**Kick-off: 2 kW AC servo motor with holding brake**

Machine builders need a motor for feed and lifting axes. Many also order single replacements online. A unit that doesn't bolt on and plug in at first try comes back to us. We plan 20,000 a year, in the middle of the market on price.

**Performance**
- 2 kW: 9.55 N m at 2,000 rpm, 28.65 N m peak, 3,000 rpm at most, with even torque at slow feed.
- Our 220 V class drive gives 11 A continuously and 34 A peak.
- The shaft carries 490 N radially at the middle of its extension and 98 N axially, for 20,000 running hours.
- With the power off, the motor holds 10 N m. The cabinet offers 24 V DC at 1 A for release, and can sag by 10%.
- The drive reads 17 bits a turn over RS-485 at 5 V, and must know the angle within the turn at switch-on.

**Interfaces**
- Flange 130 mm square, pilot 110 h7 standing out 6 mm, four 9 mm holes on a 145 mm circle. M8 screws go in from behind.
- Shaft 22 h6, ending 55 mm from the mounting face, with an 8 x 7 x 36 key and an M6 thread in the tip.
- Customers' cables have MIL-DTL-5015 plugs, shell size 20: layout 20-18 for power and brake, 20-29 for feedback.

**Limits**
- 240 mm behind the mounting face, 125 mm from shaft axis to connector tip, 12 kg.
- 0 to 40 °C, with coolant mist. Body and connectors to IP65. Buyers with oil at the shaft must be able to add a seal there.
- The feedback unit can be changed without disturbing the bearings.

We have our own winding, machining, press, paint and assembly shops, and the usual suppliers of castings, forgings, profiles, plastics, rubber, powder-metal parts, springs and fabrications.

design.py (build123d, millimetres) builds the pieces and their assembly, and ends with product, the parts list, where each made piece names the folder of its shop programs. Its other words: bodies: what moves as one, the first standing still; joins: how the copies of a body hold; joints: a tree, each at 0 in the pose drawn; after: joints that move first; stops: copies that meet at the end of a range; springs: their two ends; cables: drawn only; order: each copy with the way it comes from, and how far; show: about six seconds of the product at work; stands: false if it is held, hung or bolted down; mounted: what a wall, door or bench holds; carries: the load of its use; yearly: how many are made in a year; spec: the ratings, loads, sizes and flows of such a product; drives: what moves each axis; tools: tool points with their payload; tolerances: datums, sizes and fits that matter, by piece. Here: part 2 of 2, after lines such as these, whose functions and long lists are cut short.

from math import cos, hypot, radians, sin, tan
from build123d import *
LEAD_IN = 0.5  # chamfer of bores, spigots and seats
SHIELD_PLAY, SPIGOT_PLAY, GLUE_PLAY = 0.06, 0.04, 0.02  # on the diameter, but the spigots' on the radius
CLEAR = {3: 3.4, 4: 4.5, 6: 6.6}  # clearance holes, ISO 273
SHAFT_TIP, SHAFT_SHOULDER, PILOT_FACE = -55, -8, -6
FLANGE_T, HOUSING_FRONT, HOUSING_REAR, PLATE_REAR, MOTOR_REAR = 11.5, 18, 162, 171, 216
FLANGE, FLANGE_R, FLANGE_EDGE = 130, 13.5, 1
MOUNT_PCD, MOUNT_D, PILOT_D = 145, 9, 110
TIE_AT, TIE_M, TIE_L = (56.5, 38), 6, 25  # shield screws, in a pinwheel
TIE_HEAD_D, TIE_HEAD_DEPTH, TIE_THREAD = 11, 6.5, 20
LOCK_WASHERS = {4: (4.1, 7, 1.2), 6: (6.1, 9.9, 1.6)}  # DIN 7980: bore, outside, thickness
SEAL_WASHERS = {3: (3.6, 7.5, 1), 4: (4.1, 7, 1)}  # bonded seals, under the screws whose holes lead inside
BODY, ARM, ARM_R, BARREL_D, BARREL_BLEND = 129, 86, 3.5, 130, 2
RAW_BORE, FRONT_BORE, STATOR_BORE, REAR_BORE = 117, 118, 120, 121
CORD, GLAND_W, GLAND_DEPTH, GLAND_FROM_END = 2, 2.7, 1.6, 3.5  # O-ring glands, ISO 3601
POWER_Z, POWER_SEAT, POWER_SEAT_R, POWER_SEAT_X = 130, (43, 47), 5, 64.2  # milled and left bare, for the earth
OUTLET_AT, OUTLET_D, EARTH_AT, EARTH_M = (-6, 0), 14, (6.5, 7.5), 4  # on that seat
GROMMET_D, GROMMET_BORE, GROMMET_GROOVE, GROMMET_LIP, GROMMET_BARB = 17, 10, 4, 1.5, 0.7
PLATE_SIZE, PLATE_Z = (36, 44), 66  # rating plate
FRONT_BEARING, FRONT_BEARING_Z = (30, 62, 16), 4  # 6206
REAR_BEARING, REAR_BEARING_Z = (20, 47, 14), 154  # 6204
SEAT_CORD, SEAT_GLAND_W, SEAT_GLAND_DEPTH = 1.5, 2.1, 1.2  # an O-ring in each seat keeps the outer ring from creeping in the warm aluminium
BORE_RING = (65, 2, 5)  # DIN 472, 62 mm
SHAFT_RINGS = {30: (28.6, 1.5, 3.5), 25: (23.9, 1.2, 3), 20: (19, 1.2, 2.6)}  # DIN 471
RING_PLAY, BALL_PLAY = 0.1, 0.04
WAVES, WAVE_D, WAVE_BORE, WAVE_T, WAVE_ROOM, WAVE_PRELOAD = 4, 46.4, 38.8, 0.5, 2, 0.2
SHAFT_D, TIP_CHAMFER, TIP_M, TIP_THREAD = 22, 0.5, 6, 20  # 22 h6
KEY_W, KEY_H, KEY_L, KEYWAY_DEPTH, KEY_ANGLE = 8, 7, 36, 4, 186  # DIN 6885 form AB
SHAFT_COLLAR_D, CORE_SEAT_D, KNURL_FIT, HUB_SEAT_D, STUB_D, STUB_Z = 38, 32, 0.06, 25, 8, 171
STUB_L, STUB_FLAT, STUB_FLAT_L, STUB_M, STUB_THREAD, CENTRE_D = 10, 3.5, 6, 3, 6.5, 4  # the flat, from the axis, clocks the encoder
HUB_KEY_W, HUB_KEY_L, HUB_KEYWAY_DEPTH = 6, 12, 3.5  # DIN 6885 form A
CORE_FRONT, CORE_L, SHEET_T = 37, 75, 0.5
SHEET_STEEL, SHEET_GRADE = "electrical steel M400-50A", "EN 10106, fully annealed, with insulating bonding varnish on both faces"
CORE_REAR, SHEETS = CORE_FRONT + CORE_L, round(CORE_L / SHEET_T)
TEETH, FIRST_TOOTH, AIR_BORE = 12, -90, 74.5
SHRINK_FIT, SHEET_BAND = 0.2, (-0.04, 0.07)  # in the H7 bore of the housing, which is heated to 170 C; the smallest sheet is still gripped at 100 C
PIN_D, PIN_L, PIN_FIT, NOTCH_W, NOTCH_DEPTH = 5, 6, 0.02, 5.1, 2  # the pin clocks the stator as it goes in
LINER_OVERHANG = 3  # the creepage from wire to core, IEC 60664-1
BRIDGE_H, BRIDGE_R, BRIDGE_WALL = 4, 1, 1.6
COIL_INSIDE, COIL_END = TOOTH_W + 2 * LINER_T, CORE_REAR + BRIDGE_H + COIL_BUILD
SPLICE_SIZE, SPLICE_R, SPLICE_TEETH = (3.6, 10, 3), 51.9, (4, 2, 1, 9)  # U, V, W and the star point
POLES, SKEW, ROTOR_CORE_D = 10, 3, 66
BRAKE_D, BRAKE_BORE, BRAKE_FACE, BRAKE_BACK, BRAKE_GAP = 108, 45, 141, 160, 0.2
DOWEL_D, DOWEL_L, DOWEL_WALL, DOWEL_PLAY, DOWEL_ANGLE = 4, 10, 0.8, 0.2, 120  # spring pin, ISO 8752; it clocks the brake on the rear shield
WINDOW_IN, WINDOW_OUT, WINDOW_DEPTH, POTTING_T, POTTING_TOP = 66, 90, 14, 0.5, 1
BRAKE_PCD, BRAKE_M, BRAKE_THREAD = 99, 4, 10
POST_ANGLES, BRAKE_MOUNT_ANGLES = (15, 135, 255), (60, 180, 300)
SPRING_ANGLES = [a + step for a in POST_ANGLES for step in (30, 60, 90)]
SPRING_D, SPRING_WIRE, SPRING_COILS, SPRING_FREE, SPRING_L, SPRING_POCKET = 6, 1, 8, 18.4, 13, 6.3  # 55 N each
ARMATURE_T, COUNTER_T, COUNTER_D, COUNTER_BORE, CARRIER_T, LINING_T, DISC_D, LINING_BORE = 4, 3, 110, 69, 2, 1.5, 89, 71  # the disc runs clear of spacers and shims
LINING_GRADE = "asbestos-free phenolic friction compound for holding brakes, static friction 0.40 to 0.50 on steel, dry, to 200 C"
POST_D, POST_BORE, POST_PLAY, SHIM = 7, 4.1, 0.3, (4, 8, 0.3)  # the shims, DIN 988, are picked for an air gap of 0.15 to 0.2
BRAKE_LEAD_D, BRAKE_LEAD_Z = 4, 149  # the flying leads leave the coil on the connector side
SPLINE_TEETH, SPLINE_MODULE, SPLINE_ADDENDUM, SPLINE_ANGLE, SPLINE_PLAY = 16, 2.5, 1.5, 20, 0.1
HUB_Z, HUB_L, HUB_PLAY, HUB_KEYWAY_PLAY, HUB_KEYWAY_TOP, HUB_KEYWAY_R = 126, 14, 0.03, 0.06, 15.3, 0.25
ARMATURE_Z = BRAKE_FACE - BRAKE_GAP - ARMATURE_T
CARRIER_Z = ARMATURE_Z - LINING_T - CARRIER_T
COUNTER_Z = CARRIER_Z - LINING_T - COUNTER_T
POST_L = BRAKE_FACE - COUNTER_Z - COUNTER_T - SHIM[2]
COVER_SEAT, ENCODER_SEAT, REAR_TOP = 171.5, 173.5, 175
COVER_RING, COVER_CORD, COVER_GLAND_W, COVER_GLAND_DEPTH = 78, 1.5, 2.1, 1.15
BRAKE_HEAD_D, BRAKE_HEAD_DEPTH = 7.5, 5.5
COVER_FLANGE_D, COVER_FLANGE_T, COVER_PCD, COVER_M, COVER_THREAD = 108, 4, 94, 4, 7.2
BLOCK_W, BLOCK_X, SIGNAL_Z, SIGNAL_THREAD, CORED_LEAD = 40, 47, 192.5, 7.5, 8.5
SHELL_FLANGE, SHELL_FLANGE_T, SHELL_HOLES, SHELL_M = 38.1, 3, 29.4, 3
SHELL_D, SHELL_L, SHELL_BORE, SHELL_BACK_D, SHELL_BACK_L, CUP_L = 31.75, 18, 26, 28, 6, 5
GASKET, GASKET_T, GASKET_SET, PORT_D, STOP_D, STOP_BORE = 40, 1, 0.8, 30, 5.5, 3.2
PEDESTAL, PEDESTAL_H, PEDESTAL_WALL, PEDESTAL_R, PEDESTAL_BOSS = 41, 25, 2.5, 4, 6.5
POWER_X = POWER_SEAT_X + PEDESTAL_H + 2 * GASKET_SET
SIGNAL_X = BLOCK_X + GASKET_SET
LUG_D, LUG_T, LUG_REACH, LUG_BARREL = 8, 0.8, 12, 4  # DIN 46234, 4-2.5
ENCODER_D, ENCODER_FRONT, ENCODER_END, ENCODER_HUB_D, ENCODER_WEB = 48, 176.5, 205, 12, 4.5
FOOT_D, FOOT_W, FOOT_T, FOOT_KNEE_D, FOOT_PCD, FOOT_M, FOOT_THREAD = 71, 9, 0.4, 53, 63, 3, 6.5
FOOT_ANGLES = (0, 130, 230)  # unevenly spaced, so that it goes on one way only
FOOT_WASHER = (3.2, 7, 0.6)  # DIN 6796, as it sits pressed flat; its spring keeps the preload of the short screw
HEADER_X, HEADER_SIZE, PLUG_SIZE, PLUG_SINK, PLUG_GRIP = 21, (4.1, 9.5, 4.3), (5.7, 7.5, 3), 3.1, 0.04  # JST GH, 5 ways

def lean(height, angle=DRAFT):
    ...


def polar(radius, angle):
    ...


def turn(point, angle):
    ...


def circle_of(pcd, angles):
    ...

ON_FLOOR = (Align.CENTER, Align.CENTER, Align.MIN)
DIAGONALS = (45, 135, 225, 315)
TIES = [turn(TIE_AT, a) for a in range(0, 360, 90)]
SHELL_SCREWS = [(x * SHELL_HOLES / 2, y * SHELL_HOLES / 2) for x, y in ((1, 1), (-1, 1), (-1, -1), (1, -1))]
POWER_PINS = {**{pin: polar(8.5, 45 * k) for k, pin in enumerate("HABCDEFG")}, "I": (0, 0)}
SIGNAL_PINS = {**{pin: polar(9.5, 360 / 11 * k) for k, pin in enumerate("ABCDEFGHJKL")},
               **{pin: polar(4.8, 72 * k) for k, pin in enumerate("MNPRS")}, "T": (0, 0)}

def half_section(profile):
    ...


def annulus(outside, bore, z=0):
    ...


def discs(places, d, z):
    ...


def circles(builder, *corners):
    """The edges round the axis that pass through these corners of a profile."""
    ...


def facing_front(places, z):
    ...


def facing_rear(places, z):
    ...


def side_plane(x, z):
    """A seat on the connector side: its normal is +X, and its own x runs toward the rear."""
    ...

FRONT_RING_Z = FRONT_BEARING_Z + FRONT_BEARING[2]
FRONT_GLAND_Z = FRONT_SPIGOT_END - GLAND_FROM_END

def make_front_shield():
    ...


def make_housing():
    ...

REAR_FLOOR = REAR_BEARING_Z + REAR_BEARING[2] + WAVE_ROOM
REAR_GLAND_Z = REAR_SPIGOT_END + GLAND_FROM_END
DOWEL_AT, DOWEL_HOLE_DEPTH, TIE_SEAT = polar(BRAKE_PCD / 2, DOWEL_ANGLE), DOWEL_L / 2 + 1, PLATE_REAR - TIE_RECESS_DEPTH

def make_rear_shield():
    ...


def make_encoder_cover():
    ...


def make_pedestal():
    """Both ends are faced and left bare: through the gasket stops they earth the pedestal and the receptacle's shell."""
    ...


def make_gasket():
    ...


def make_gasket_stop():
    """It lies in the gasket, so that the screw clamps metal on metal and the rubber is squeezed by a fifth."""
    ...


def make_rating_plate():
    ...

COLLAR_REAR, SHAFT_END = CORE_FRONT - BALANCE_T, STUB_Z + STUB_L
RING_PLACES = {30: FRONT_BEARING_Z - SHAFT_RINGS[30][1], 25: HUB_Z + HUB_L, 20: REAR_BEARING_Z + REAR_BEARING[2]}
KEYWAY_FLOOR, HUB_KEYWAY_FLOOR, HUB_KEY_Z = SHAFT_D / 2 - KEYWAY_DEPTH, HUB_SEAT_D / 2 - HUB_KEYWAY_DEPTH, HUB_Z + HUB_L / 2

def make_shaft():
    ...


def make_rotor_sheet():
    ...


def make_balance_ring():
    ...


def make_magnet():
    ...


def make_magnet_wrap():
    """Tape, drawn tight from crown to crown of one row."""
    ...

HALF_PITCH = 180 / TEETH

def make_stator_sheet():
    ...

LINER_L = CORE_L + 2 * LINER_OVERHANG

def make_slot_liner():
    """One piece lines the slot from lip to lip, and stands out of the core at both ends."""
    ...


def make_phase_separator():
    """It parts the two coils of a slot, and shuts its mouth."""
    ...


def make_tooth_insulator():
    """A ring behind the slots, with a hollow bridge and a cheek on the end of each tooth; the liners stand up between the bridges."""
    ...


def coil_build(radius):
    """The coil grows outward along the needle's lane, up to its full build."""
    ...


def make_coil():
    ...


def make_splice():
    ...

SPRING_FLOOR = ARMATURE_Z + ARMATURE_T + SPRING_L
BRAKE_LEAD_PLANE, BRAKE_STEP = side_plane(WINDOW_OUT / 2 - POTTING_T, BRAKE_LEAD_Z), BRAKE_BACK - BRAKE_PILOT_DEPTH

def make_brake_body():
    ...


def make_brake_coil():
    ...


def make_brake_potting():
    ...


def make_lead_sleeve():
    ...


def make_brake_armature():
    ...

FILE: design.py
def make_counter_plate():
    with BuildPart() as plate:
        extrude(annulus(COUNTER_D, COUNTER_BORE), COUNTER_T)
        with Locations(*circle_of(BRAKE_PCD, POST_ANGLES)):
            Hole(CLEAR[BRAKE_M] / 2)
    return plate.part


def make_brake_spacer():
    with BuildPart() as spacer:
        extrude(annulus(POST_D, POST_BORE), POST_L)
    return spacer.part


def make_brake_spring():
    with BuildPart() as spring:
        extrude(annulus(SPRING_D, SPRING_D - 2 * SPRING_WIRE), SPRING_L)
    return spring.part


def spline_corners(play=0.0):
    """Straight-sided teeth; play is added on each flank, and twice over at tip and root."""
    pitch_r, flank = SPLINE_MODULE * SPLINE_TEETH / 2, lean(SPLINE_ADDENDUM, SPLINE_ANGLE)
    half = pitch_r * sin(radians(90 / SPLINE_TEETH)) + play - lean(2 * play, SPLINE_ANGLE)
    root, tip = pitch_r - SPLINE_ADDENDUM + 2 * play, pitch_r + SPLINE_ADDENDUM + 2 * play
    tooth = [(root, -half - flank), (tip, -half + flank), (tip, half - flank), (root, half + flank)]
    return [turn(corner, 360 / SPLINE_TEETH * k) for k in range(SPLINE_TEETH) for corner in tooth]


def brake_hub_bore(stock=0):
    with BuildSketch() as bore:
        Circle((HUB_SEAT_D + HUB_PLAY) / 2 - stock)
        Rectangle(HUB_KEYWAY_TOP, HUB_KEY_W + HUB_KEYWAY_PLAY, align=(Align.MIN, Align.CENTER))
        fillet(bore.vertices().group_by(Axis.X)[-1], HUB_KEYWAY_R)
    return bore.sketch


def brake_hub_blank(stock):
    """The teeth have a lead-in at the rear, where the disc comes on."""
    tip = SPLINE_MODULE * SPLINE_TEETH / 2 + SPLINE_ADDENDUM
    with BuildPart() as hub:
        with BuildSketch():
            Polygon(*spline_corners(), align=None)
        extrude(amount=HUB_L)
        revolve(half_section([(tip - 2, HUB_L), (tip + 1, HUB_L), (tip + 1, HUB_L - 1), (tip - 0.3, HUB_L - 1)]), Axis.Z, mode=Mode.SUBTRACT)
        extrude(brake_hub_bore(stock), HUB_L, mode=Mode.SUBTRACT)
    return hub.part


def make_brake_hub():
    return brake_hub_blank(0)


def make_brake_disc():
    with BuildPart() as disc:
        with BuildSketch():
            Circle(DISC_D / 2)
            Polygon(*spline_corners(SPLINE_PLAY), align=None, mode=Mode.SUBTRACT)
        extrude(amount=CARRIER_T)
    return disc.part


def make_brake_lining():
    with BuildPart() as lining:
        extrude(annulus(DISC_D, LINING_BORE), LINING_T)
    return lining.part


# ---------------------------------------------------------------- encoder
ENCODER_FLOOR = SHAFT_END + LEAD_IN


def encoder_spindle(play):
    hub, collar, middle = ENCODER_HUB_D / 2 + play, ENCODER_HUB_D + play, (ENCODER_FRONT + ENCODER_END) / 2
    return half_section([(0, STUB_Z), (hub, STUB_Z), (hub, middle - play), (collar, middle - play), (collar, middle + 1 + play),
                         (hub, middle + 1 + play), (hub, ENCODER_END), (0, ENCODER_END)])


def make_encoder_case():
    knee, web = FOOT_KNEE_D / 2, ENCODER_FRONT + FOOT_T
    with BuildPart() as case:
        revolve(half_section([(0, ENCODER_FRONT), (knee, ENCODER_FRONT), (knee, ENCODER_SEAT), (FOOT_D / 2, ENCODER_SEAT), (FOOT_D / 2, ENCODER_SEAT + FOOT_T),
                              (knee + FOOT_T, ENCODER_SEAT + FOOT_T), (knee + FOOT_T, web), (0, web)]), Axis.Z)
        with BuildSketch(Plane.XY.offset(ENCODER_SEAT)):
            for angle in FOOT_ANGLES:
                with Locations(polar(FOOT_PCD / 2, angle)):
                    Rectangle(FOOT_D / 2, FOOT_W, rotation=angle)
                    Circle(CLEAR[FOOT_M] / 2, mode=Mode.SUBTRACT)
        extrude(amount=web - ENCODER_SEAT, mode=Mode.INTERSECT)
        extrude(discs([(0, 0)], ENCODER_D, ENCODER_FRONT), ENCODER_END - ENCODER_FRONT)
        revolve(encoder_spindle(BALL_PLAY), Axis.Z, mode=Mode.SUBTRACT)
        with Locations((HEADER_X, 0, ENCODER_END)):
            Box(*HEADER_SIZE, align=ON_FLOOR)
            with Locations((HEADER_SIZE[0] / 2 - PLUG_SINK, 0, HEADER_SIZE[2] / 2)):
                Box(*PLUG_SIZE, align=(Align.MIN, Align.CENTER, Align.CENTER), mode=Mode.SUBTRACT)
    return case.part


def make_encoder_hub():
    """Its round mouth centres it on the stub before the flat engages; until the flat has, none of the encoder's screws reaches its thread."""
    flat, start = STUB_FLAT + GLUE_PLAY / 2, SHAFT_END - STUB_FLAT_L + LEAD_IN
    with BuildPart() as hub:
        revolve(encoder_spindle(0), Axis.Z)
        with Locations(*facing_front([(0, 0)], STUB_Z)):
            CounterSinkHole(STUB_D / 2, STUB_D / 2 + LEAD_IN, ENCODER_FLOOR - STUB_Z, 90)
        with BuildSketch(Plane.XZ):
            Polygon((STUB_D / 2, start), (STUB_D / 2, ENCODER_FLOOR), (flat, ENCODER_FLOOR), (flat, start + 2 * LEAD_IN), align=None)
        extrude(amount=STUB_D / 4, both=True)
        with Locations((0, 0, ENCODER_END)):
            CounterBoreHole(CLEAR[STUB_M] / 2, STUB_M + 0.25, ENCODER_END - ENCODER_FLOOR - ENCODER_WEB, ENCODER_END - ENCODER_FLOOR)
    return hub.part


# ---------------------------------------------------------------- bought parts
def socket_screw(m, length, head_d, head_h, key, crown):
    with BuildPart() as screw:
        tip = 0.1 * m
        revolve(half_section([(0, -length), (m / 2 - tip, -length), (m / 2, tip - length), (m / 2, 0), (head_d / 2, 0),
                              (head_d / 2, head_h - crown), (head_d / 2 - crown, head_h), (0, head_h)]), Axis.Z)
        with BuildSketch(Plane.XY.offset(head_h)):
            RegularPolygon(key / 2, 6, major_radius=False)
        extrude(amount=-0.55 * head_h, mode=Mode.SUBTRACT)
    return screw.part


def cap_screw(m, length):  # ISO 4762
    head_d, key = {3: (5.5, 2.5), 4: (7, 3), 6: (10, 5)}[m]
    return socket_screw(m, length, head_d, m, key, 0.1 * m)


def pan_screw(m, length):  # ISO 7045
    head_d, head_h = {3: (5.6, 2.4), 4: (8, 3.1)}[m]
    with BuildPart() as screw:
        Cylinder(head_d / 2, head_h, align=ON_FLOOR)
        fillet(screw.edges().group_by(Axis.Z)[-1], 0.5 * head_h)
        extrude(discs([(0, 0)], m, 0), -length)
        chamfer(screw.edges().group_by(Axis.Z)[0], 0.12 * m)
        with Locations((0, 0, head_h)):
            for angle in (0, 90):
                Box(m, 0.22 * m, head_h, rotation=(0, 0, angle), mode=Mode.SUBTRACT)
    return screw.part


def bearing_ring(size, inner):
    bore, outside, width = size
    race, pitch_r, ball_r = bore + 0.32 * (outside - bore), (bore + outside) / 4, 0.14 * (outside - bore)
    with BuildPart() as ring:
        extrude(annulus(race, bore) if inner else annulus(outside, race + 0.02 * (outside - bore)), width)
        if not inner:
            chamfer(ring.edges().filter_by(GeomType.CIRCLE).group_by(SortBy.RADIUS)[-1], 0.3)
        with Locations((0, 0, width / 2)):
            Torus(pitch_r, ball_r + BALL_PLAY * inner, mode=Mode.SUBTRACT if inner else Mode.ADD)
    return ring.part


def retaining_ring(outside, bore, thickness, gap):
    with BuildPart() as ring:
        with BuildSketch():
            add(annulus(outside, bore))
            Rectangle(outside, gap, align=(Align.MIN, Align.CENTER), mode=Mode.SUBTRACT)
            with Locations(*[((outside + bore) / 4 - 0.3, side * (gap / 2 + 1.6)) for side in (1, -1)]):
                Circle(0.6, mode=Mode.SUBTRACT)
        extrude(amount=thickness)
    return ring.part


def shaft_ring(d):
    groove, thickness, rim = SHAFT_RINGS[d]
    return retaining_ring(groove + 2 * rim, groove, thickness, 2)


def split_washer(bore, outside, thickness):
    with BuildPart() as washer:
        with BuildSketch():
            add(annulus(outside, bore))
            Rectangle(outside, 0.6, align=(Align.MIN, Align.CENTER), mode=Mode.SUBTRACT)
        extrude(amount=thickness)
    return washer.part


def plain_washer(bore, outside, thickness):
    with BuildPart() as washer:
        extrude(annulus(outside, bore), thickness)
    return washer.part


def make_stator_pin():
    with BuildPart() as pin:
        Cylinder(PIN_D / 2, PIN_L, align=ON_FLOOR)
        chamfer(pin.edges().filter_by(GeomType.CIRCLE), LEAD_IN)
    return pin.part


def make_brake_dowel():
    with BuildPart() as pin:
        Cylinder(DOWEL_D / 2, DOWEL_L, align=ON_FLOOR)
        chamfer(pin.edges().filter_by(GeomType.CIRCLE), LEAD_IN)
        Hole(DOWEL_D / 2 - DOWEL_WALL)
        Box(DOWEL_D, 0.4, DOWEL_L, align=(Align.MIN, Align.CENTER, Align.MIN), mode=Mode.SUBTRACT)
    return pin.part


def make_grommet():
    bore, waist, tip = GROMMET_BORE / 2, OUTLET_D / 2, -GROMMET_GROOVE - GROMMET_LIP
    with BuildPart() as grommet:
        revolve(half_section([(bore, GROMMET_LIP), (GROMMET_D / 2, GROMMET_LIP), (GROMMET_D / 2, 0), (waist, 0), (waist, -GROMMET_GROOVE),
                              (waist + GROMMET_BARB, -GROMMET_GROOVE), (waist - 0.5, tip), (bore, tip)]), Axis.Z)
        fillet(circles(grommet, (bore, GROMMET_LIP), (GROMMET_D / 2, GROMMET_LIP), (bore, tip)), 1)
    return grommet.part


def make_wave_spring():
    rise = WAVE_ROOM + WAVE_PRELOAD - WAVE_T
    with BuildPart() as spring:
        for angle in range(5, 360, 10):
            with BuildSketch(Plane.XZ.rotated((0, 0, angle))):
                with Locations(((WAVE_D + WAVE_BORE) / 4, rise * min(max(0.5 - 0.52 * cos(radians(WAVES * angle)), 0), 1))):
                    Rectangle((WAVE_D - WAVE_BORE) / 2, WAVE_T, align=(Align.CENTER, Align.MIN))
        loft(ruled=True)
    return spring.part


def o_ring(bore, cord):
    with BuildPart() as ring:
        Torus((bore + cord) / 2, cord / 2)
    return ring.part


def make_drive_key():
    with BuildPart() as key:
        with BuildSketch():
            SlotOverall(2 * KEY_L, KEY_W)
            split(bisect_by=Plane.YZ)
        extrude(amount=KEY_H)
        chamfer(key.edges().group_by(Axis.Z)[-1], 0.3)
    return key.part


def make_hub_key():
    with BuildPart() as key:
        with BuildSketch():
            SlotOverall(HUB_KEY_L, HUB_KEY_W)
        extrude(amount=HUB_KEY_W)
    return key.part


def receptacle(pins):
    floor = SHELL_FLANGE_T + SHELL_L - 14
    with BuildPart() as shell:
        with BuildSketch():
            RectangleRounded(SHELL_FLANGE, SHELL_FLANGE, PEDESTAL_R)
            with Locations(*SHELL_SCREWS):
                Circle(3.2 / 2, mode=Mode.SUBTRACT)
        extrude(amount=SHELL_FLANGE_T)
        extrude(discs([(0, 0)], SHELL_D, SHELL_FLANGE_T), SHELL_L)  # 1 1/4-18 UNEF
        chamfer(shell.edges().group_by(Axis.Z)[-1], 0.8)
        with BuildSketch(Plane.XY.offset(floor)):
            Circle(SHELL_BORE / 2)
            with Locations((SHELL_BORE / 2, 0)):
                Rectangle(2.4, 2, mode=Mode.SUBTRACT)  # polarising key
        extrude(amount=SHELL_L, mode=Mode.SUBTRACT)
        extrude(discs(list(pins.values()), 1.6, floor), 10)
        extrude(discs([(0, 0)], SHELL_BACK_D, 0), -SHELL_BACK_L)
        extrude(discs(list(pins.values()), 2.6, -SHELL_BACK_L), -CUP_L)
    return shell.part


def make_earth_lug():
    with BuildPart() as lug:
        with BuildSketch():
            Circle(LUG_D / 2)
            Rectangle(LUG_REACH, LUG_BARREL, align=(Align.MIN, Align.CENTER))
            Circle(4.3 / 2, mode=Mode.SUBTRACT)
        extrude(amount=LUG_T)
        with BuildSketch(Plane.YZ.offset(LUG_REACH)):
            with Locations((0, LUG_BARREL / 2 + LUG_T / 4)):
                Circle(LUG_BARREL / 2)
        extrude(amount=-5)
    return lug.part


def plug(length, width, height):
    with BuildPart() as body:
        Box(length, width + PLUG_GRIP, height, align=(Align.MIN, Align.CENTER, Align.CENTER))
    return body.part


# ---------------------------------------------------------------- the motor
AXIS_HEIGHT = FLANGE / 2
MOTOR = Plane((0, 0, AXIS_HEIGHT), x_dir=(0, 1, 0), z_dir=(1, 0, 0)).location
ROTOR = MOTOR * Rot(Z=KEY_ANGLE)
MAGNET_ROWS = [ROTOR * Rot(Z=SKEW * (0.5 - row)) * Pos(Z=CORE_FRONT + row * CORE_L / 2) for row in range(2)]
SHEET_PLACES = [ROTOR * Pos(Z=CORE_FRONT + k * SHEET_T) * (Pos(Z=SHEET_T) * Rot(X=180) if k >= SHEETS // 2 else Pos()) for k in range(SHEETS)]
TOOTH_ANGLES = [FIRST_TOOTH + 360 / TEETH * k for k in range(TEETH)]
PLUG_X, PLUG_Z = HEADER_X + HEADER_SIZE[0] / 2 - PLUG_SINK, ENCODER_END + HEADER_SIZE[2] / 2
GASKET_SEATS = ((POWER_SEAT_X, POWER_Z), (POWER_X - GASKET_SET, POWER_Z), (BLOCK_X, SIGNAL_Z))


def side(x, z):
    return MOTOR * side_plane(x, z).location


if __name__ == "__main__":
    stator_sheet, rotor_sheet, magnet, wrap = make_stator_sheet(), make_rotor_sheet(), make_magnet(), make_magnet_wrap()
    liner, separator, insulator, coil, splice = make_slot_liner(), make_phase_separator(), make_tooth_insulator(), make_coil(), make_splice()
    balance_ring, lining, spacer, spring = make_balance_ring(), make_brake_lining(), make_brake_spacer(), make_brake_spring()
    gasket, gasket_stop = make_gasket(), make_gasket_stop()
    lock_washer, shim, foot_washer = split_washer(*LOCK_WASHERS[TIE_M]), plain_washer(*SHIM), plain_washer(*FOOT_WASHER)
    seal_washer, shell_washer = plain_washer(*SEAL_WASHERS[BRAKE_M]), plain_washer(*SEAL_WASHERS[SHELL_M])
    tie_screw, brake_screw, cover_screw, foot_screw = cap_screw(TIE_M, TIE_L), cap_screw(BRAKE_M, 16), cap_screw(COVER_M, 10), cap_screw(FOOT_M, 6)
    post_screw = socket_screw(BRAKE_M, 20, 7.6, 2.2, 2.5, 1.8)
    power_screw, signal_screw = pan_screw(SHELL_M, 35), pan_screw(SHELL_M, 10)
    brake_mounts = facing_rear(circle_of(BRAKE_PCD, BRAKE_MOUNT_ANGLES), COVER_SEAT - BRAKE_HEAD_DEPTH)
    posts, feet = facing_rear(circle_of(BRAKE_PCD, POST_ANGLES), BRAKE_FACE - POST_L), facing_rear(circle_of(FOOT_PCD, FOOT_ANGLES), ENCODER_SEAT + FOOT_T)
    power_holes, signal_holes = [[side(x + SHELL_FLANGE_T, z) * Pos(*hole) for hole in SHELL_SCREWS] for x, z in ((POWER_X, POWER_Z), (SIGNAL_X, SIGNAL_Z))]
    power_seat, gasket_sink = side(POWER_SEAT_X, POWER_Z), (GASKET_T - GASKET_SET) / 2

    assembly = Compound(children=[
        MOTOR * make_housing(),  # Housing-1
        MOTOR * make_front_shield(),  # Front shield-1
        MOTOR * make_rear_shield(),  # Rear shield-1
        MOTOR * make_encoder_cover(),  # Encoder cover-1
        *[MOTOR * place * tie_screw for place in facing_front(TIES, TIE_HEAD_DEPTH)],  # Front screw
        *[MOTOR * place * lock_washer for place in facing_rear(TIES, TIE_SEAT)],  # Lock washer
        *[MOTOR * place * tie_screw for place in facing_rear(TIES, TIE_SEAT + LOCK_WASHERS[TIE_M][2])],  # Rear screw
        *[MOTOR * place * cover_screw for place in facing_rear(circle_of(COVER_PCD, DIAGONALS), COVER_SEAT + COVER_FLANGE_T)],  # Cover screw
        MOTOR * Pos(Z=FRONT_GLAND_Z) * o_ring(FRONT_BORE - 2 * CORD, CORD),  # Front O-ring-1
        MOTOR * Pos(Z=REAR_GLAND_Z) * o_ring(REAR_BORE - 2 * CORD, CORD),  # Rear O-ring-1
        MOTOR * Pos(Z=COVER_SEAT - COVER_GLAND_DEPTH / 2) * o_ring(COVER_RING, COVER_CORD),  # Cover O-ring-1
        side(BODY / 2, PLATE_Z) * make_rating_plate(),  # Rating plate-1
        *[MOTOR * Pos(Z=CORE_FRONT + k * SHEET_T) * stator_sheet for k in range(SHEETS)],  # Stator sheet
        *[MOTOR * end * insulator for end in (Pos(Z=CORE_FRONT) * Rot(X=180), Pos(Z=CORE_REAR))],  # Tooth insulator

        *[MOTOR * Rot(Z=a + HALF_PITCH) * Pos(Z=CORE_FRONT - LINER_OVERHANG) * liner for a in TOOTH_ANGLES],  # Slot liner
        *[MOTOR * Rot(Z=a) * Pos(Z=CORE_FRONT + CORE_L / 2) * coil for a in TOOTH_ANGLES],  # Stator coil
        *[MOTOR * Rot(Z=a + HALF_PITCH) * Pos(Z=CORE_FRONT - LINER_OVERHANG) * separator for a in TOOTH_ANGLES],  # Phase separator
        *[MOTOR * Rot(Z=TOOTH_ANGLES[k]) * Pos(SPLICE_R, 0, COIL_END) * splice for k in SPLICE_TEETH],  # Winding splice
        side(BODY / 2 - PIN_L, PLATE_Z) * make_stator_pin(),  # Stator pin-1
        ROTOR * make_shaft(),  # Shaft-1
        ROTOR * side_plane(KEYWAY_FLOOR, SHAFT_TIP).location * make_drive_key(),  # Drive key-1
        *[ROTOR * Pos(Z=z) * balance_ring for z in (COLLAR_REAR, CORE_REAR)],  # Balance ring
        *[place * rotor_sheet for place in SHEET_PLACES],  # Rotor sheet
        *[row * Rot(Z=360 / POLES * k) * magnet for row in MAGNET_ROWS for k in range(POLES)],  # Rotor magnet
        *[row * wrap for row in MAGNET_ROWS],  # Magnet wrap
        ROTOR * Pos(Z=FRONT_BEARING_Z) * bearing_ring(FRONT_BEARING, True),  # Front bearing inner-1
        MOTOR * Pos(Z=FRONT_BEARING_Z) * bearing_ring(FRONT_BEARING, False),  # Front bearing outer-1
        MOTOR * Pos(Z=FRONT_RING_Z) * retaining_ring(BORE_RING[0], BORE_RING[0] - 2 * BORE_RING[2], BORE_RING[1], 12),  # Bore circlip-1
        ROTOR * Pos(Z=RING_PLACES[30]) * shaft_ring(30),  # Front circlip-1
        MOTOR * Pos(Z=FRONT_BEARING_Z + FRONT_BEARING[2] / 2) * o_ring(FRONT_BEARING[1], SEAT_CORD),  # Front seat ring-1
        ROTOR * Pos(Z=REAR_BEARING_Z) * bearing_ring(REAR_BEARING, True),  # Rear bearing inner-1
        MOTOR * Pos(Z=REAR_BEARING_Z) * bearing_ring(REAR_BEARING, False),  # Rear bearing outer-1
        ROTOR * Pos(Z=RING_PLACES[20]) * shaft_ring(20),  # Rear circlip-1
        MOTOR * Pos(Z=REAR_BEARING_Z + REAR_BEARING[2] / 2) * o_ring(REAR_BEARING[1], SEAT_CORD),  # Rear seat ring-1
        MOTOR * Pos(Z=REAR_FLOOR - WAVE_ROOM - WAVE_PRELOAD / 2) * make_wave_spring(),  # Wave spring-1
        ROTOR * side_plane(HUB_KEYWAY_FLOOR, HUB_KEY_Z).location * make_hub_key(),  # Hub key-1
        ROTOR * Pos(Z=HUB_Z) * make_brake_hub(),  # Brake hub-1
        ROTOR * Pos(Z=RING_PLACES[25]) * Rot(Z=180) * shaft_ring(25),  # Hub circlip-1
        ROTOR * Pos(Z=CARRIER_Z) * make_brake_disc(),  # Brake disc-1
        *[ROTOR * Pos(Z=z) * lining for z in (CARRIER_Z - LINING_T, CARRIER_Z + CARRIER_T)],  # Brake lining
        MOTOR * make_brake_body(),  # Brake body-1
        MOTOR * make_brake_coil(),  # Brake coil-1
        MOTOR * make_brake_potting(),  # Brake potting-1
        MOTOR * BRAKE_LEAD_PLANE.location * make_lead_sleeve(),  # Lead sleeve-1
        MOTOR * Pos(*DOWEL_AT, BRAKE_BACK - DOWEL_L / 2) * make_brake_dowel(),  # Brake dowel-1
        MOTOR * Pos(Z=ARMATURE_Z) * make_brake_armature(),  # Brake armature-1
        MOTOR * Pos(Z=COUNTER_Z) * make_counter_plate(),  # Counter plate-1
        *[MOTOR * place * spring for place in facing_rear(circle_of(BRAKE_PCD, SPRING_ANGLES), SPRING_FLOOR - SPRING_L)],  # Brake spring
        *[MOTOR * place * spacer for place in posts],  # Brake spacer
        *[MOTOR * place * Pos(Z=-SHIM[2]) * shim for place in posts],  # Brake shim
        *[MOTOR * place * post_screw for place in facing_front(circle_of(BRAKE_PCD, POST_ANGLES), COUNTER_Z)],  # Spacer screw
        *[MOTOR * place * seal_washer for place in brake_mounts],  # Seal washer
        *[MOTOR * place * Pos(Z=SEAL_WASHERS[BRAKE_M][2]) * brake_screw for place in brake_mounts],  # Brake screw
        MOTOR * make_encoder_case(),  # Encoder case-1
        ROTOR * make_encoder_hub(),  # Encoder hub-1
        ROTOR * Pos(Z=ENCODER_FLOOR + ENCODER_WEB) * cap_screw(STUB_M, 10),  # Hub screw-1
        MOTOR * Pos(PLUG_X, 0, PLUG_Z) * plug(*PLUG_SIZE),  # Signal plug-1
        *[MOTOR * place * foot_washer for place in feet],  # Encoder washer
        *[MOTOR * place * Pos(Z=FOOT_WASHER[2]) * foot_screw for place in feet],  # Encoder screw
        power_seat * Pos(*OUTLET_AT) * make_grommet(),  # Grommet-1
        power_seat * Pos(*EARTH_AT) * Rot(Z=-90) * make_earth_lug(),  # Earth lug-1
        power_seat * Pos(*EARTH_AT, LUG_T) * split_washer(*LOCK_WASHERS[EARTH_M]),  # Earth washer-1
        power_seat * Pos(*EARTH_AT, LUG_T + LOCK_WASHERS[EARTH_M][2]) * pan_screw(EARTH_M, 6),  # Earth screw-1
        *[side(x - gasket_sink, z) * gasket for x, z in GASKET_SEATS],  # Gasket
        *[side(*seat) * Pos(*hole) * gasket_stop for seat in GASKET_SEATS for hole in SHELL_SCREWS],  # Gasket stop
        power_seat * Pos(Z=GASKET_SET) * make_pedestal(),  # Pedestal-1
        side(POWER_X, POWER_Z) * receptacle(POWER_PINS),  # Power receptacle-1
        side(SIGNAL_X, SIGNAL_Z) * receptacle(SIGNAL_PINS),  # Signal receptacle-1
        *[place * shell_washer for place in power_holes + signal_holes],  # Receptacle washer
        *[place * Pos(Z=SEAL_WASHERS[SHELL_M][2]) * power_screw for place in power_holes],  # Power screw
        *[place * Pos(Z=SEAL_WASHERS[SHELL_M][2]) * signal_screw for place in signal_holes],  # Signal screw
    ])


# ---------------------------------------------------------------- product
def at(x, y, z):
    """A point of the motor, in the room."""
    return [round(z, 3), round(x, 3), round(y + AXIS_HEIGHT, 3)]


def way(x, y, z):
    return [round(z, 3), round(x, 3), round(y, 3)]


def copies(name, count, first=1):
    return [f"{name}-{k}" for k in range(first, first + count)]


def made(name, material, finish, **more):
    return {name: {"folder": name.lower().replace(" ", "_"), "material": material, "finish": finish, **more}}


def bought(name, what, finish, material=None, grams=None, **more):
    known = {"material": material, "grams": grams}
    return {name: {"bought": what, "finish": finish, **{k: v for k, v in known.items() if v}, **more}}


FORWARD, BACK, OUT = way(0, 0, -1), way(0, 0, 1), way(1, 0, 0)
KEY_SIDE = way(*polar(1, KEY_ANGLE), 0)


def put(names, side=None, travel=None, **more):
    step = {"put": [names] if isinstance(names, str) else names, **more}
    return {**step, "from": side, "travel": travel} if side else step


def wire(d, finish, *stations):
    return {"d": d, "finish": finish, "through": [["frame", at(*point), way(*heading)] for point, heading in stations]}


def round_the_axis(radius, angle, z, sense):
    return (*polar(radius, angle), z), (*polar(sense, angle + 90), 0)


ENAMELLED_D, SLEEVE_WALL = 1.6, 0.4  # the winding wire, 1.77 mm2, and the glass-fibre sleeve that it wears between coils
LINK_D, LEAD_D, BRAKE_WIRE_D, SIGNAL_WIRE_D = round(ENAMELLED_D + 2 * SLEEVE_WALL, 1), 2.4, 1.2, 0.9  # over the insulation
LINK_RADII, PAIR_R, OUTER_LANE_R, BRAKE_WIRE_R, HARNESS_R = (41.2, 43.7, 46.2), 48.7, 55.5, 57.6, 33.9
LINK_Z, LEAD_Z = COIL_END + LINK_D / 2, POWER_Z + OUTLET_AT[0] - 1
POWER_CUPS, SIGNAL_CUPS = POWER_X - SHELL_BACK_L - CUP_L, SIGNAL_X - SHELL_BACK_L - CUP_L
OUTLET_PLACES = {"F": (0, -3), "I": (-1.5, 0), "B": (0, 3), "G": (3.5, -1), "H": (3.5, 1)}  # of the leads in the grommet
SERVICE_LOOPS = {  # points over the pedestal's seat; the receptacle lifts 45 mm on these loops, to free its pins or reach the earth screw
    "F": [(-13.5, 5, 17), (-6.5, 15, 18.5), (0, 15, 11.5), (1, 6.5, 4), (1, -0.5, 5.5)],
    "I": [(-12.5, -4, 8.5), (-12, -9.5, 13.5), (15.5, -8.5, 15), (15.5, -5.5, 8), (9, -1, 5)],
    "B": [(-5.5, -2, 6), (-4, -9, 7.5), (7, -13, 11.5), (14, 3, 7.5), (4.5, 8.5, 7.5)],
    "E": [(3, -12.5, 4), (-7.5, -11.5, 12), (-5.5, 12, 18.5), (14, 4.5, 15.5), (4, -5.5, 5)],
    "G": [(-2, -8.5, 6.5), (12, -11, 4), (13, 9, 7), (-8.5, 7.5, 15.5), (-6, -10.5, 9.5)],
    "H": [(-4, 11, 6), (15, 9, 2.5), (6.5, -7.5, 4.5), (-9.5, -3.5, 13), (-2, 5.5, 9)],
}


def coil_end(tooth, radius, sense):
    return round_the_axis(radius, TOOTH_ANGLES[tooth], CORE_REAR + BRIDGE_H + coil_build(radius) + LINK_D / 2, sense)


def splice_end(tooth, end, sense):
    angle = TOOTH_ANGLES[tooth]
    return (*turn((SPLICE_R, end * SPLICE_SIZE[1] / 2), angle), COIL_END + SPLICE_SIZE[2] / 2), (*polar(sense, angle + 90), 0)


def link(first, last, radius, sense):
    """Sleeved winding wire from one coil to another, over the end turns."""
    pitches = (last - first) * sense % TEETH
    over = [round_the_axis(radius, TOOTH_ANGLES[first] + sense * 360 / TEETH * k, LINK_Z, sense) for k in range(1, pitches)]
    return wire(LINK_D, "#c9702e plastic", coil_end(first, radius, sense), *over, coil_end(last, radius, sense))


def star_link(first, sense):
    star = SPLICE_TEETH[-1]
    over = [round_the_axis(SPLICE_R, TOOTH_ANGLES[k], LINK_Z, sense) for k in range(first + sense, star, sense)]
    return wire(LINK_D, "#c9702e plastic", coil_end(first, SPLICE_R, sense), *over, splice_end(star, -sense, sense))


def on_seat(point, heading):
    """A station over the pedestal's seat, in the seat's own axes."""
    (along, across, height), (u, v, w) = point, heading
    return (POWER_SEAT_X + height, -across, POWER_Z + along), (w, -v, u)


def service_loop(pin, start, heading):
    """One lap in the pedestal, and up to the lead's crimped pin."""
    path = Spline(start, *SERVICE_LOOPS[pin], (*POWER_PINS[pin], POWER_CUPS - POWER_SEAT_X), tangents=(heading, (0, 0, 1)), tangent_scalars=(1, 1))
    return [on_seat(path @ (k / 12), path % (k / 12)) for k in range(13)]


def through_outlet(pin):
    along, across = OUTLET_PLACES[pin]
    return service_loop(pin, (OUTLET_AT[0] + along, OUTLET_AT[1] + across, -GROMMET_GROOVE / 2), (0, 0, 1))


def phase_lead(pin, colour, tooth, sense, *over):
    return wire(LEAD_D, f"{colour} plastic", splice_end(tooth, sense, sense), *over, *through_outlet(pin))


def earth_lead():
    return wire(LEAD_D, "#9acd32 plastic", *service_loop("E", (EARTH_AT[0], EARTH_AT[1] - LUG_REACH, LUG_BARREL / 2 + LUG_T / 4), (0, -1, 0)))


def brake_lead(pin, side):
    """Potted into the coil; out through the sleeve, and along the brake's side to the grommet."""
    y, bend = side * (BRAKE_WIRE_D / 2 + 0.1), BRAKE_WIRE_R - BRAKE_D / 2
    return wire(BRAKE_WIRE_D, "yellow plastic", ((WINDOW_OUT / 2 - POTTING_T, y, BRAKE_LEAD_Z), (1, 0, 0)), ((BRAKE_D / 2, y, BRAKE_LEAD_Z), (1, 0, 0)),
                ((BRAKE_WIRE_R, y, BRAKE_LEAD_Z - bend), (0, 0, -1)), ((COUNTER_D / 2 + 1, side, COUNTER_Z + COUNTER_T + 1), (0, 0, -1)), *through_outlet(pin))


def signal_wire(k, pin, colour):
    """One lap round the encoder, so that the cover lifts clear before the plug is pulled."""
    (along, across), radius = SIGNAL_PINS[pin], HARNESS_R - 1.1 * k
    z, start = SIGNAL_Z + along, (SIGNAL_CUPS - radius - across) / radius * 60
    lap = [round_the_axis(radius, angle, z + (PLUG_Z - z) * share, 1) for angle, share in ((start, 0), (60, 0), (120, 0.2), (180, 0.6), (240, 1), (300, 1), (345 + k / 2, 1))]
    return wire(SIGNAL_WIRE_D, f"{colour} plastic", ((SIGNAL_CUPS, -across, z), (-1, 0, 0)), *lap, ((PLUG_X + PLUG_SIZE[0], 1.25 * (2 - k), PLUG_Z), (-1, 0, 0)))


STATOR_SHEETS, ROTOR_SHEETS, MAGNETS = copies("Stator sheet", SHEETS), copies("Rotor sheet", SHEETS), copies("Rotor magnet", 2 * POLES)
COILS, INSULATORS, LINERS, SPLICES = copies("Stator coil", TEETH), copies("Tooth insulator", 2), copies("Slot liner", TEETH), copies("Winding splice", len(SPLICE_TEETH))
WRAPS, SEPARATORS, SPRINGS = copies("Magnet wrap", 2), copies("Phase separator", TEETH), copies("Brake spring", len(SPRING_ANGLES))
GASKET_STOPS, SHELL_WASHERS = copies("Gasket stop", 12), copies("Receptacle washer", 8)
ENCODER = ("servo motor encoder, 48 mm, optical, 17 bit absolute in one turn, zero stored in its memory, own preloaded bearings, "
           "hollow shaft 8 with flat, spring-arm mount, 5 V 0.15 A, RS-485, 6,000 rpm, 120 C")

product = {
    "name": "AC servo motor, 2 kW, 130 mm flange, with holding brake",
    "yearly": 20000,
    "pieces": {
        **made("Housing", "aluminium 6063-T6", "black paint"),
        **made("Front shield", "aluminium A356", "black paint"),
        **made("Rear shield", "aluminium A356", "black paint"),
        **made("Encoder cover", "aluminium A380", "black paint"),
        **made("Pedestal", "aluminium A380", "black paint"),
        **made("Gasket", "rubber NBR", "black rubber"),
        **made("Gasket stop", "stainless steel 304", "stainless steel"),
        **made("Rating plate", "PET", "silver plastic"),
        **made("Shaft", "steel C45", "steel"),
        **made("Stator sheet", SHEET_STEEL, "steel", grade=SHEET_GRADE),
        **made("Rotor sheet", SHEET_STEEL, "steel", grade=SHEET_GRADE),
        **made("Balance ring", "mild steel S235", "steel"),
        **made("Slot liner", "PET", "white plastic"),
        **made("Phase separator", "PET", "white plastic"),
        **made("Tooth insulator", "PBT-GF30 V0", "#e3d9b8 plastic"),
        **made("Brake body", "mild steel S235", "zinc steel"),
        **made("Brake armature", "mild steel S235", "steel"),
        **made("Counter plate", "mild steel S235", "steel"),
        **made("Brake disc", "steel C45", "steel"),
        **made("Brake lining", "bakelite", "#5a4632 plastic", grade=LINING_GRADE),
        **made("Brake hub", "sintered steel", "steel"),
        **made("Brake spacer", "free-cutting steel 11SMnPb30", "steel"),
        **made("Brake spring", "spring steel", "steel"),
        **bought("Stator coil", "enamelled copper winding wire 1.5 mm, class F, 23 turns, 11 A", "copper", "copper", 73),
        **bought("Winding splice", "crimp splice for magnet wire, 1.5 to 6 mm2, in a glass-fibre sleeve, class F", "white plastic", "copper", 0.6),
        **bought("Rotor magnet", "NdFeB arc magnet N42SH, 19 x 37.5 x 3.5, nickel plated", "nickel", "NdFeB", 15),  # north and south outward in turn
        **bought("Magnet wrap", "glass-fibre banding tape 0.25 mm, resin impregnated", "#d9d2a6 plastic", "glass fibre", 4),
        **bought("Brake coil", "enamelled copper winding wire 0.375 mm, 790 turns, taped, 24 V 19 W, with PTFE flying leads", "copper", "copper", 192),
        **bought("Brake potting", "epoxy potting resin", "black plastic", "epoxy", 7),
        **bought("Lead sleeve", "glass-fibre insulating sleeve 3 x 0.5, a grommet for the coil's leads", "white plastic", "glass fibre", 0.1),
        **bought("Brake dowel", "slotted spring pin ISO 8752 4 x 10", "blackened steel", "spring steel", 0.6),
        **bought("Brake shim", "shim ring DIN 988 4 x 8 x 0.3", "steel", "steel", 0.1),
        **bought("Stator pin", "ISO2338 5x6", "steel"),
        **bought("Grommet", "push-in cable grommet, bore 10, for a hole of 14 in a wall of 4", "black rubber", "silicone"),
        **bought("Front bearing inner", "ball bearing 6206-2RS C3, 30 x 62 x 16", "steel", "bearing steel 100Cr6", 65),
        **bought("Front bearing outer", "ball bearing 6206-2RS C3, 30 x 62 x 16", "steel", "bearing steel 100Cr6", 135),
        **bought("Rear bearing inner", "ball bearing 6204-2RS C3, 20 x 47 x 14", "steel", "bearing steel 100Cr6", 34),
        **bought("Rear bearing outer", "ball bearing 6204-2RS C3, 20 x 47 x 14", "steel", "bearing steel 100Cr6", 72),
        **bought("Bore circlip", "circlip DIN 472 62 x 2", "blackened steel", "spring steel", 10, flexible=True),
        **bought("Front circlip", "circlip DIN 471 30 x 1.5", "blackened steel", "spring steel", 3.3, flexible=True),
        **bought("Hub circlip", "circlip DIN 471 25 x 1.2", "blackened steel", "spring steel", 1.9, flexible=True),
        **bought("Rear circlip", "circlip DIN 471 20 x 1.2", "blackened steel", "spring steel", 1.3, flexible=True),
        **bought("Wave spring", "wave spring washer for a 47 mm bearing, 130 N at a height of 2", "steel", "spring steel", 1.9, flexible=True),  # 3.8 high when free
        **bought("Drive key", "parallel key DIN 6885 C 8 x 7 x 36", "steel", "steel C45", 15),
        **bought("Hub key", "parallel key DIN 6885 A 6 x 6 x 12", "steel", "steel C45", 3),
        **bought("Front O-ring", "ORING 114x2", "black rubber", "rubber NBR"),
        **bought("Rear O-ring", "ORING 117x2", "black rubber", "rubber NBR"),
        **bought("Cover O-ring", "ORING 78x1.5", "black rubber", "rubber NBR"),
        **bought("Front seat ring", "ORING 62x1.5", "black rubber", "rubber FKM"),
        **bought("Rear seat ring", "ORING 47x1.5", "black rubber", "rubber FKM"),
        # the screws without a spring washer are set with threadlocker
        **bought("Front screw", "ISO4762 M6x25", "blackened steel"),
        **bought("Rear screw", "ISO4762 M6x25", "blackened steel"),
        **bought("Lock washer", "spring washer DIN 7980 6", "blackened steel", "spring steel", 0.6),
        **bought("Cover screw", "ISO4762 M4x10", "blackened steel"),
        **bought("Brake screw", "ISO4762 M4x16", "blackened steel"),
        **bought("Seal washer", "bonded sealing washer M4, 4.1 x 7 x 1", "zinc steel", "steel", 0.2),
        **bought("Receptacle washer", "bonded sealing washer M3, 3.6 x 7.5 x 1", "zinc steel", "steel", 0.2),
        **bought("Spacer screw", "ISO7380 M4x20", "blackened steel"),
        **bought("Encoder screw", "ISO4762 M3x6", "zinc steel"),
        **bought("Encoder washer", "conical spring washer DIN 6796 3", "zinc steel", "spring steel", 0.14),
        **bought("Hub screw", "ISO4762 M3x10", "zinc steel"),
        **bought("Power screw", "ISO7045 M3x35", "zinc steel"),
        **bought("Signal screw", "ISO7045 M3x10", "zinc steel"),
        **bought("Earth screw", "ISO7045 M4x6", "zinc steel"),
        **bought("Earth washer", "spring washer DIN 7980 4", "zinc steel", "spring steel", 0.2),
        **bought("Earth lug", "ring terminal DIN 46234 4-2.5", "tin", "copper", 1),
        **bought("Power receptacle", "receptacle MIL-DTL-5015 20-18P, 9 crimp pins, rear release, 500 V 23 A, conductive shell", "nickel", "aluminium", 38),
        **bought("Signal receptacle", "receptacle MS3102A20-29P, 17 pins, conductive shell", "nickel", "aluminium", 40),
        **bought("Encoder case", ENCODER, "aluminium", "aluminium", 70),
        **bought("Encoder hub", ENCODER, "stainless steel", "stainless steel 303", 22),
        **bought("Signal plug", "plug JST GHR-05V-S, 5 ways, keyed", "white plastic", "PBT", 0.2),
    },
    "bodies": {
        "frame": ["Housing-1"],
        # the brake disc turns with the rotor, but floats on its spline
        "rotor": ["Shaft-1", "Drive key-1", *copies("Balance ring", 2), *ROTOR_SHEETS, *MAGNETS, *WRAPS,
                  "Front bearing inner-1", "Front circlip-1", "Rear bearing inner-1", "Rear circlip-1",
                  "Hub key-1", "Brake hub-1", "Hub circlip-1", "Brake disc-1", *copies("Brake lining", 2),
                  "Encoder hub-1", "Hub screw-1"],
        "armature": ["Brake armature-1"],
    },
    "joins": [
        *[[sheet, "Housing-1", "press"] for sheet in STATOR_SHEETS], ["Stator pin-1", "Housing-1", "press"],
        *[[a, b, "glue"] for sheets in (STATOR_SHEETS, ROTOR_SHEETS) for a, b in zip(sheets, sheets[1:])],
        # the glue of coils, splices and insulation is the varnish in which the wound stator is dipped
        *[[coil, insulator, "glue"] for coil in COILS for insulator in INSULATORS],
        [INSULATORS[0], STATOR_SHEETS[0], "glue"], [INSULATORS[1], STATOR_SHEETS[-1], "glue"],
        *[[film, coil, "glue"] for films in (LINERS, SEPARATORS) for film, coil in zip(films, COILS)],
        *[[splice, COILS[tooth], "glue"] for splice, tooth in zip(SPLICES, SPLICE_TEETH)],
        *[[piece, "Shaft-1", "press"] for piece in (*ROTOR_SHEETS, *copies("Balance ring", 2))],
        ["Balance ring-1", ROTOR_SHEETS[0], "glue"], ["Balance ring-2", ROTOR_SHEETS[-1], "glue"],
        *[[magnet, ROTOR_SHEETS[SHEETS // 4 + k // POLES * SHEETS // 2], "glue"] for k, magnet in enumerate(MAGNETS)],
        *[[WRAPS[k // POLES], magnet, "glue"] for k, magnet in enumerate(MAGNETS)],
        *[[piece, "Shaft-1", "press"] for piece in ("Front bearing inner-1", "Rear bearing inner-1", "Drive key-1", "Hub key-1")],
        *[[ring, "Shaft-1", "snap"] for ring in ("Front circlip-1", "Hub circlip-1", "Rear circlip-1")],
        ["Bore circlip-1", "Front shield-1", "snap"],
        ["Front bearing outer-1", "Front shield-1", "press"],
        ["Brake potting-1", "Brake body-1", "glue"], ["Brake coil-1", "Brake potting-1", "glue"], ["Lead sleeve-1", "Brake body-1", "glue"],
        ["Brake dowel-1", "Brake body-1", "press"], ["Grommet-1", "Housing-1", "snap"],
        *[[lining, "Brake disc-1", "glue"] for lining in copies("Brake lining", 2)],
        ["Signal plug-1", "Encoder case-1", "press"],  # it latches
        ["Rating plate-1", "Housing-1", "glue"],
    ],
    "joints": [
        {"name": "shaft", "type": "hinge", "on": "frame", "moves": "rotor", "at": at(0, 0, FRONT_BEARING_Z + FRONT_BEARING[2] / 2), "axis": BACK, "after": {"brake": BRAKE_GAP}},
        # the springs close it with 495 N, which holds 16 N m at a friction of 0.4, and 10 N m down to 0.25;
        # at 120 C and 10% short of volts the coil lifts it with 780 N, and still with 520 N when the gap has worn to 0.4
        {"name": "brake", "type": "slide", "on": "frame", "moves": "armature", "at": at(0, 0, ARMATURE_Z), "axis": BACK, "range": [0, BRAKE_GAP]},
    ],
    "stops": [{"joint": "brake", "at": 0, "between": ["Brake armature-1", "Brake lining-2"]},
              {"joint": "brake", "at": BRAKE_GAP, "between": ["Brake armature-1", "Brake body-1"]}],
    "springs": [{"copy": spring, "from": ["frame", at(x, y, SPRING_FLOOR)], "to": ["armature", at(x, y, SPRING_FLOOR - SPRING_L)]}
                for spring, (x, y) in zip(SPRINGS, circle_of(BRAKE_PCD, SPRING_ANGLES))],
    # 0.93 N m an ampere; warm iron and magnets need 34 A for the peak
    "drives": [{"joint": "shaft", "by": [COILS[0], MAGNETS[0]], "rated": 9.55, "peak": 28.65, "speed": 3000 * 6, "brake": True}],
    "tools": [{"on": "Shaft-1", "at": at(0, 0, (SHAFT_TIP + SHAFT_SHOULDER) / 2), "payload_kg": 50}],  # it lifts nothing; this is the rated radial load, 490 N
    # Supply rails; all come from the drive's cabinet, which has their fuses and the motor's overload trip.
    # Its stop button cuts the first two, so that the brake closes.
    #   Motor: inverter, 220 V class, 11 A rated and 34 A peak; power pins F, I, B -> red U, white V, black W, 2 mm2
    #          -> splice -> four coils in series a phase -> star point. Pin E -> green-yellow lead -> lug on the housing;
    #          the bare faces of seat and pedestal, screwed down on the gasket stops, carry the earth to the receptacle's shell.
    #          Counted from 0, teeth 0, 3, 4, 7, 8 and 11 carry the current one way round, and the others the other way.
    #   Brake: relay with a suppressor, 24 V DC 0.8 A; power pins G, H -> two yellow flying leads -> brake coil.
    #   Encoder: 5 V 0.15 A on signal pins S, R; RS-485 pair on A, B; shield on L -> keyed plug -> encoder.
    "cables": [
        phase_lead("F", "red", SPLICE_TEETH[0], -1, round_the_axis(SPLICE_R, 14, LEAD_Z, -1)),
        phase_lead("I", "white", SPLICE_TEETH[1], 1, round_the_axis(SPLICE_R, -13, LEAD_Z, 1)),
        phase_lead("B", "black", SPLICE_TEETH[2], 1, *[round_the_axis(OUTER_LANE_R, angle, LEAD_Z, 1) for angle in (-36, -11)]),
        *[link(first, first + 1, PAIR_R, 1) for first in range(0, TEETH, 2)],
        link(0, 7, LINK_RADII[0], -1), link(3, 8, LINK_RADII[1], 1), link(5, 10, LINK_RADII[2], 1),
        star_link(6, 1), star_link(11, -1),
        earth_lead(), brake_lead("G", 1), brake_lead("H", -1),
        *[signal_wire(k, *core) for k, core in enumerate((("L", "grey"), ("S", "red"), ("R", "black"), ("A", "blue"), ("B", "purple")))],
    ],
    "order": [
        {"group": "housing", "steps": [
            put("Housing-1"), put("Stator pin-1", OUT, 10),  # pressed flush
            {"group": "stator", "steps": [
                put(STATOR_SHEETS[0]), *[put(sheet, BACK, 5) for sheet in STATOR_SHEETS[1:]],
                put(INSULATORS[0], FORWARD, 10), put(INSULATORS[1], BACK, 10), put(LINERS, BACK, LINER_L + 10),
                # the three phase leads are spliced on and tied down before the dip
                *[put(coil, in_place="wound") for coil in COILS], put(SEPARATORS, BACK, LINER_L + 10), put(SPLICES, BACK, 10)]},
            # the notch slides over the pin while the housing is hot; the leads then go out through the outlet, and the grommet over them
            put("@stator", BACK, 145), put("Grommet-1", OUT, 10)]},

        {"group": "rotor", "steps": [
            # the sheets of each row are pressed on as one bonded stack, the second turned over
            put("Shaft-1"), put("Balance ring-1", BACK, 155), *[put(sheet, BACK, 150) for sheet in ROTOR_SHEETS],
            *[put(magnet, way(*polar(1, KEY_ANGLE + SKEW * (0.5 - k // POLES) + 360 / POLES * k), 0), 10) for k, magnet in enumerate(MAGNETS)],
            put("Balance ring-2", BACK, 75), *[put(wrap, in_place="wound") for wrap in WRAPS],
            put("Hub key-1", KEY_SIDE, 10), put("Brake hub-1", BACK, 60), put("Hub circlip-1", BACK, 45),
            {"group": "rear", "steps": [
                put("Rear shield-1"), put("Rear O-ring-1", FORWARD, 10), put("Wave spring-1", FORWARD, 25), put("Rear seat ring-1", FORWARD, 15),
                put(["Rear bearing inner-1", "Rear bearing outer-1"], FORWARD, 20),
                {"group": "brake", "steps": [
                    put("Brake body-1"), put("Brake dowel-1", BACK, 10), put("Brake coil-1", FORWARD, 20), put("Lead sleeve-1", OUT, 15),
                    put("Brake potting-1", in_place="poured"), put(SPRINGS, FORWARD, 15),
                    put(copies("Brake spacer", 3), FORWARD, 10), put("Brake armature-1", FORWARD, 15),
                    {"group": "disc", "steps": [put("Brake disc-1"), put("Brake lining-1", FORWARD, 5), put("Brake lining-2", BACK, 5)]},
                    # a mandrel in the bore centres the disc while the screws close the brake
                    put("@disc", FORWARD, 10), put(copies("Brake shim", 3), FORWARD, 5), put("Counter plate-1", FORWARD, 10), put(copies("Spacer screw", 3), FORWARD, 25)]},
                put("@brake", FORWARD, 15), put(copies("Seal washer", 3), BACK, 10), put(copies("Brake screw", 3), BACK, 25)]},
            # with the brake released the spline meshes in plain view, while a sleeve presses the bearing's inner ring home
            put("@rear", BACK, 60), put("Rear circlip-1", BACK, 20)]},
        # the shaft stands with its rear shoulder on a hollow anvil, through the rear shield's hole, until the front shield is on; a ring carries the rear shield
        put("@rotor"),
        # a mandrel on the drive end guides the stator down over the rotor; the brake's leads are drawn out through the grommet as the housing closes
        put("@housing", FORWARD, 225),
        {"group": "front", "steps": [
            put("Front shield-1"), put("Front seat ring-1", BACK, 25), put(["Front bearing outer-1", "Front bearing inner-1"], BACK, 30),
            put("Bore circlip-1", BACK, 15), put("Front O-ring-1", BACK, 15)]},
        # pressed on by the bearing's inner ring, so that the force goes down the shaft into the anvil
        put("@front", FORWARD, 90), put("Front circlip-1", FORWARD, 65), put(copies("Front screw", 4), FORWARD, 35),
        # the rear screws draw their shield home against the wave spring
        put(copies("Lock washer", 4), BACK, 10), put(copies("Rear screw", 4), BACK, 35),
        put("Earth lug-1", OUT, 5), put("Earth washer-1", OUT, 5), put("Earth screw-1", OUT, 10),
        put("Gasket-1", OUT, 10), put(GASKET_STOPS[:4], OUT, 5), put("Pedestal-1", OUT, 10), put("Gasket-2", OUT, 5), put(GASKET_STOPS[4:8], OUT, 5),
        # the crimped pins of all six leads latch into the receptacle from behind
        put("Power receptacle-1", OUT, 15), put(SHELL_WASHERS[:4], OUT, 20), put(copies("Power screw", 4), OUT, 40),
        put(["Encoder case-1", "Encoder hub-1"], BACK, 15), put("Hub screw-1", BACK, 35),
        # phasing: with the brake released, direct current from U to V pulls the rotor to a pole, and that angle is stored in the encoder as its zero
        put(copies("Encoder washer", 3), BACK, 35), put(copies("Encoder screw", 3), BACK, 40), put("Cover O-ring-1", BACK, 45),
        {"group": "cover", "steps": [
            put("Encoder cover-1"), put("Gasket-3", OUT, 5), put(GASKET_STOPS[8:], OUT, 5), put("Signal receptacle-1", OUT, 15),
            put(SHELL_WASHERS[4:], OUT, 20), put(copies("Signal screw", 4), OUT, 30)]},
        put("Signal plug-1", OUT, 10), put("@cover", BACK, 45), put(copies("Cover screw", 4), BACK, 55),
        put("Drive key-1", KEY_SIDE, 10), put("Rating plate-1", OUT, 5),
    ],
    "show": [{"move": {"brake": BRAKE_GAP}, "seconds": 0.3}, {"move": {"shaft": 1080}, "seconds": 2.4},
             *[{"move": {"shaft": 1080 + 90 * k}, "seconds": 0.4} for k in (1, 2, 3)],
             {"move": {"shaft": 0}, "seconds": 2}, {"move": {"brake": 0}, "seconds": 0.3}],
    "carries": [{"on": ["Shaft-1"], "newtons": 490}],
    "stands": False,
    "mounted": ["Front shield-1"],
    "tolerances": {
        "Front shield": {"features": [{"at": [PILOT_D / 2, 0, PILOT_FACE / 2], "size": "h7"}]},
        "Shaft": {"features": [{"at": [-SHAFT_D / 2, 0, (SHAFT_TIP + SHAFT_SHOULDER) / 2], "size": "h6"}]},
        "Stator sheet": {"features": [{"at": [0, (STATOR_BORE + SHRINK_FIT) / 2, SHEET_T / 2], "size": list(SHEET_BAND)}]},
    },
    "spec": {
        "size": [MOTOR_REAR - SHAFT_TIP, None, FLANGE], "grams": 10400, "volts": 220, "watts": 2000,
        "mates": [["Front shield-1", f"PCD {MOUNT_PCD}"], ["Shaft-1", f"M{TIP_M}"]],
        "loads": [{"on": "Shaft-1", "newtons": 490, "way": [0, 0, -1], "at": at(0, 0, (SHAFT_TIP + SHAFT_SHOULDER) / 2)},
                  {"on": "Shaft-1", "newtons": 98, "way": BACK, "at": at(0, 0, SHAFT_TIP)},
                  {"joint": "shaft", "newton_metres": 28.65}],
    },
}
